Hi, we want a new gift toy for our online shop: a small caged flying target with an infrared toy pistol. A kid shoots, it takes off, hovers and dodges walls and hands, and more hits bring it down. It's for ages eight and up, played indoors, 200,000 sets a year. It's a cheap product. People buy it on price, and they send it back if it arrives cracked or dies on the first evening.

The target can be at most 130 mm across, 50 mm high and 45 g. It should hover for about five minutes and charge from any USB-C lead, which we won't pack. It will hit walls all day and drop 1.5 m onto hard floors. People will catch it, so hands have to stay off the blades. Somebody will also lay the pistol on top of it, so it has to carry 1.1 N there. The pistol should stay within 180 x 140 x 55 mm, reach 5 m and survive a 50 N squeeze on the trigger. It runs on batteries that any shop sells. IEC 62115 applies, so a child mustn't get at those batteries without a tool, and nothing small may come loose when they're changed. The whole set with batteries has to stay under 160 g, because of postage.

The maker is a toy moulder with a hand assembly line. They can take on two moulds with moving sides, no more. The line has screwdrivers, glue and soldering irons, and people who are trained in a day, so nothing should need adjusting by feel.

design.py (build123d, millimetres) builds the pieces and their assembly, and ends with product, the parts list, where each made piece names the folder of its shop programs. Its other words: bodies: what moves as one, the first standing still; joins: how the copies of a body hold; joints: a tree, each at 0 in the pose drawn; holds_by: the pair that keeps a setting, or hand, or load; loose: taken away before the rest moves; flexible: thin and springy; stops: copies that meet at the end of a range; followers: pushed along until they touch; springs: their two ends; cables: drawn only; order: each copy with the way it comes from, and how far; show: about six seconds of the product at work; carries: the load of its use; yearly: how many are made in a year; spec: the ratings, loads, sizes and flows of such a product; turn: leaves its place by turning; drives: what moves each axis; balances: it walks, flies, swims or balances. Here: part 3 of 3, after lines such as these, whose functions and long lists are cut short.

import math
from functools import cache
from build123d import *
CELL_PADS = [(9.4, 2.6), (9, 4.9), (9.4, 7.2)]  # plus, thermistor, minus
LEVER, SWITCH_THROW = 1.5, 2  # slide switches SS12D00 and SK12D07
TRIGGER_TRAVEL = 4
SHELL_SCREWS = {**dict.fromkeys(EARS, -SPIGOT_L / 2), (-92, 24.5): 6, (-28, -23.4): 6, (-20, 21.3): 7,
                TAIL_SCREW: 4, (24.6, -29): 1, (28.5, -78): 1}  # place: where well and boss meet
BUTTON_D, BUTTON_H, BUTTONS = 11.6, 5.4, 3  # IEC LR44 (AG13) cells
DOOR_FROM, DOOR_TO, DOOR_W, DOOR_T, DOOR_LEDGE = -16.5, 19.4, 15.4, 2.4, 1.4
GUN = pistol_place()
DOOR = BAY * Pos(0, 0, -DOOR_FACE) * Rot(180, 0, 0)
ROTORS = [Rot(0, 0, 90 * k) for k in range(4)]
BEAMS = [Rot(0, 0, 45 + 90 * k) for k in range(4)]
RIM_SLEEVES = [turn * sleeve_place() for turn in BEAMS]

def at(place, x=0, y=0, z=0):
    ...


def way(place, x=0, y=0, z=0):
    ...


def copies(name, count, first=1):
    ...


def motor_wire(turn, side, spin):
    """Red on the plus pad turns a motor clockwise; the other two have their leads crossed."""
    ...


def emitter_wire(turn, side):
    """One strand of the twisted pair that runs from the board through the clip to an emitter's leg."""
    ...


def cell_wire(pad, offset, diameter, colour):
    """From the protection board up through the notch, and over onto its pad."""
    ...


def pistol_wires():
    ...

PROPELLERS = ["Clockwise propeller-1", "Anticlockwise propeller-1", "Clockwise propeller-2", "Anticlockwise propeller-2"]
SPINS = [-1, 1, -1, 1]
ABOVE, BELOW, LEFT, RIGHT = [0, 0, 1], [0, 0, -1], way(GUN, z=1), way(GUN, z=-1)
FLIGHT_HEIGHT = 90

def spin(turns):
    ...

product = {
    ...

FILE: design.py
    # Saucer, cell rail: 3.7 V pouch cell good for 9 A, by AWG 24 leads to BT1 and its thermistor's to J1: 4.3 A at full throttle, 8.5 A as all four start.
    #   Shunt R3 and amplifier U7 give U1 that current, and it stops all motors when one is jammed. Charged at 0.27 A by U6 from the USB socket J2.
    #   Resistors of 5.1 kilohms pull down both CC pins of J2.
    #   The slide switch SW1 cuts the logic, and with it the gates of all four drives.
    #   Watchdog U8 resets U1 after 0.2 s without a pulse. Resistors then pull down the gates of Q1 to Q4, and U1 leaves them off until the next shot.
    #   Motors 1 to 4: low-side MOSFETs Q1 to Q4 (5.7 A each) with flywheel diodes, by their own red and blue AWG 30 leads at M1 to M4.
    #   Height emitter D9: Q5, 58 mA in bursts of 38 kHz, behind SW1.
    # Saucer, 3.0 V rail: regulator U3, 0.1 A: controller U1, motion sensor U2, receivers U4 above and U5 below, lamps D10 and D11.
    #   Rim emitters 1 to 4: outputs of U1 through 100 ohms, by the black twisted pairs at D5 to D8.
    # Pistol: three LR44, 4.5 V unloaded and 2.5 V at the least while firing, from the contacts by the supply wires to J1, SW1 and the guard diode D7.
    #   Trigger switch SW2: input of U1. Shot emitter: Q1, 30 to 38 mA in pulses, 6 mA in the mean, by its wires at D1.
    #   Speaker: Q2, 17 mA in the mean after the shot's code, by its plug at J2. Lamps D2 to D5: outputs of U1, 2 mA each.
    "cables": [
        *[motor_wire(turn, side, hand) for turn, hand in zip(ROTORS, SPINS) for side in (1, -1)],
        *[emitter_wire(turn, side) for turn in BEAMS for side in (1, -1)],
        *[cell_wire(pad, *lead) for pad, lead in zip(CELL_PADS, ((-1.1, 1.1, "red"), (0, 0.6, "white"), (1.1, 1.1, "black")))],
        *pistol_wires(),
    ],
    # The steps leave out the soldering, simplified. Motors, cell and emitters go in with their leads on them, and the free ends are
    # soldered from above to pads on the seated boards, the cell's last. The supply wires go to the contacts' tails after these are pressed in.
    # Before the button cells go in, the strap is drawn out through the door and its end is melted there.
    "order": [
        {"put": ["Right shell-1"]},
        {"put": ["Right window-1", "Door nut-1", "Door strap-1"], "from": LEFT, "travel": 30},
        {"put": copies("Battery contact", 2), "from": RIGHT, "travel": 25},
        {"group": "pistol board", "steps": [
            {"put": ["Pistol board-1"]},
            {"put": ["Trigger switch-1", "Trigger switch stem-1"], "from": LEFT, "travel": 10},
            {"put": ["Pistol switch-1", "Pistol switch lever-1"], "from": LEFT, "travel": 10},
            {"put": ["Barrel lamp-1", "Speaker socket-1"], "from": LEFT, "travel": 10},
        ]},
        {"put": ["@pistol board"], "from": LEFT, "travel": 20},
        {"put": copies("Small screw", 2), "from": LEFT, "travel": 15},
        {"put": ["Power slider-1"], "from": LEFT, "travel": 15},
        {"group": "trigger", "steps": [{"put": ["Trigger-1"]}, {"put": ["Trigger spring-1"], "from": way(GUN, 1), "travel": 8}]},
        {"put": ["@trigger"], "from": LEFT, "travel": 20},
        {"group": "barrel", "steps": [
            {"put": ["Barrel-1"]},
            {"put": ["Emitter tube-1"], "from": way(GUN, 1), "travel": 50},
            {"put": ["Shot emitter-1"], "from": way(GUN, 1), "travel": 40},
        ]},
        {"put": ["@barrel"], "from": LEFT, "travel": 30},
        {"put": ["Top rail-1", "Top lens-1"], "from": LEFT, "travel": 20},
        {"group": "left half", "steps": [{"put": ["Left shell-1"]}, {"put": ["Left window-1", "Speaker-1"], "from": RIGHT, "travel": 25}]},
        {"put": ["Speaker plug-1"], "from": LEFT, "travel": 15},
        {"put": ["@left half"], "from": LEFT, "travel": 30},
        {"put": copies("Shell screw", len(SHELL_SCREWS)), "from": RIGHT, "travel": 35},
        *[{"put": [name], "from": RIGHT, "travel": 20} for name in copies("Button cell", BUTTONS)],
        {"put": ["Battery door-1"], "turn": {"at": at(DOOR, DOOR_FROM + 0.15), "axis": way(DOOR, y=-1), "angle": 41}, "from": RIGHT, "travel": 15},
        {"put": ["Door screw-1"], "from": RIGHT, "travel": 12},
        {"group": "saucer", "steps": [
            {"put": ["Lower frame-1"]},
            {"put": ["Switch knob-1"], "from": ABOVE, "travel": 30},
            {"put": ["Flight cell-1"], "from": ABOVE, "travel": 30},
            {"put": ["Cell pad-1"], "from": ABOVE, "travel": 20},
            *[{"put": [f"Motor can-{k}", f"Motor shaft-{k}"], "from": ABOVE, "travel": 28} for k in range(1, 5)],
            {"group": "flight board", "steps": [
                {"put": ["Flight board-1"]},
                {"put": ["Shot receiver-1"], "from": ABOVE, "travel": 10},
                {"put": ["Saucer switch-1", "Saucer switch lever-1"], "from": BELOW, "travel": 10},
                {"put": ["Charging socket-1", "Height emitter-1", "Height receiver-1"], "from": BELOW, "travel": 10},
                {"put": ["Socket tape-1"], "from": [0, -1, 0], "travel": 8},
                {"put": ["Height hood-1"], "from": BELOW, "travel": 15},
            ]},
            {"put": ["@flight board"], "from": ABOVE, "travel": 30},
            *[step for k, place in enumerate(RIM_SLEEVES, 1) for step in (
                {"group": f"emitter {k}", "steps": [
                    {"put": [f"Rim emitter-{k}"]},
                    {"put": [f"Lead boot-{k}"], "from": way(place, z=-1), "travel": 8},
                    {"put": [f"Sensor sleeve-{k}"], "from": way(place, z=1), "travel": 8},
                ]},
                {"put": [f"@emitter {k}"], "from": ABOVE, "travel": 18})],
            {"put": ["Hub cover-1"], "from": ABOVE, "travel": 20},
            {"put": copies("Saucer screw", 4), "from": BELOW, "travel": 18},
            {"put": PROPELLERS, "from": ABOVE, "travel": 12},
            {"put": ["Upper cage-1"], "from": ABOVE, "travel": 15},
            {"put": copies("Saucer screw", 4, 5), "from": BELOW, "travel": 32},
        ]},
        {"put": ["@saucer"], "from": ABOVE, "travel": 60},
    ],
    "show": [
        {"move": {"saucer power": SWITCH_THROW, "pistol power": SWITCH_THROW}, "seconds": 0.5},
        {"move": {"trigger": TRIGGER_TRAVEL}, "light": True, "seconds": 0.4},
        {"move": {"trigger": 0, **spin(2)}, "seconds": 0.7, "steady": True},
        {"move": {"flight": FLIGHT_HEIGHT, **spin(8)}, "seconds": 1.6, "steady": True},
        {"move": {"trigger": TRIGGER_TRAVEL, **spin(11)}, "seconds": 0.8, "steady": True},
        {"move": {"trigger": 0, **spin(13)}, "seconds": 0.5, "steady": True},
        {"move": {"flight": 0, **spin(18)}, "seconds": 1.6, "steady": True},
    ],
    "carries": [{"on": ["Upper cage-1"], "newtons": 1.1}],  # the pistol, set down on it; in flight it has no payload
    "spec": {
        "grams": 154,
        "volts": 3.7,
        "watts": 11,  # the saucer, hovering
        "run_hours": 0.085,
        "loads": [{"joint": "trigger", "newtons": 50}],
    },
}
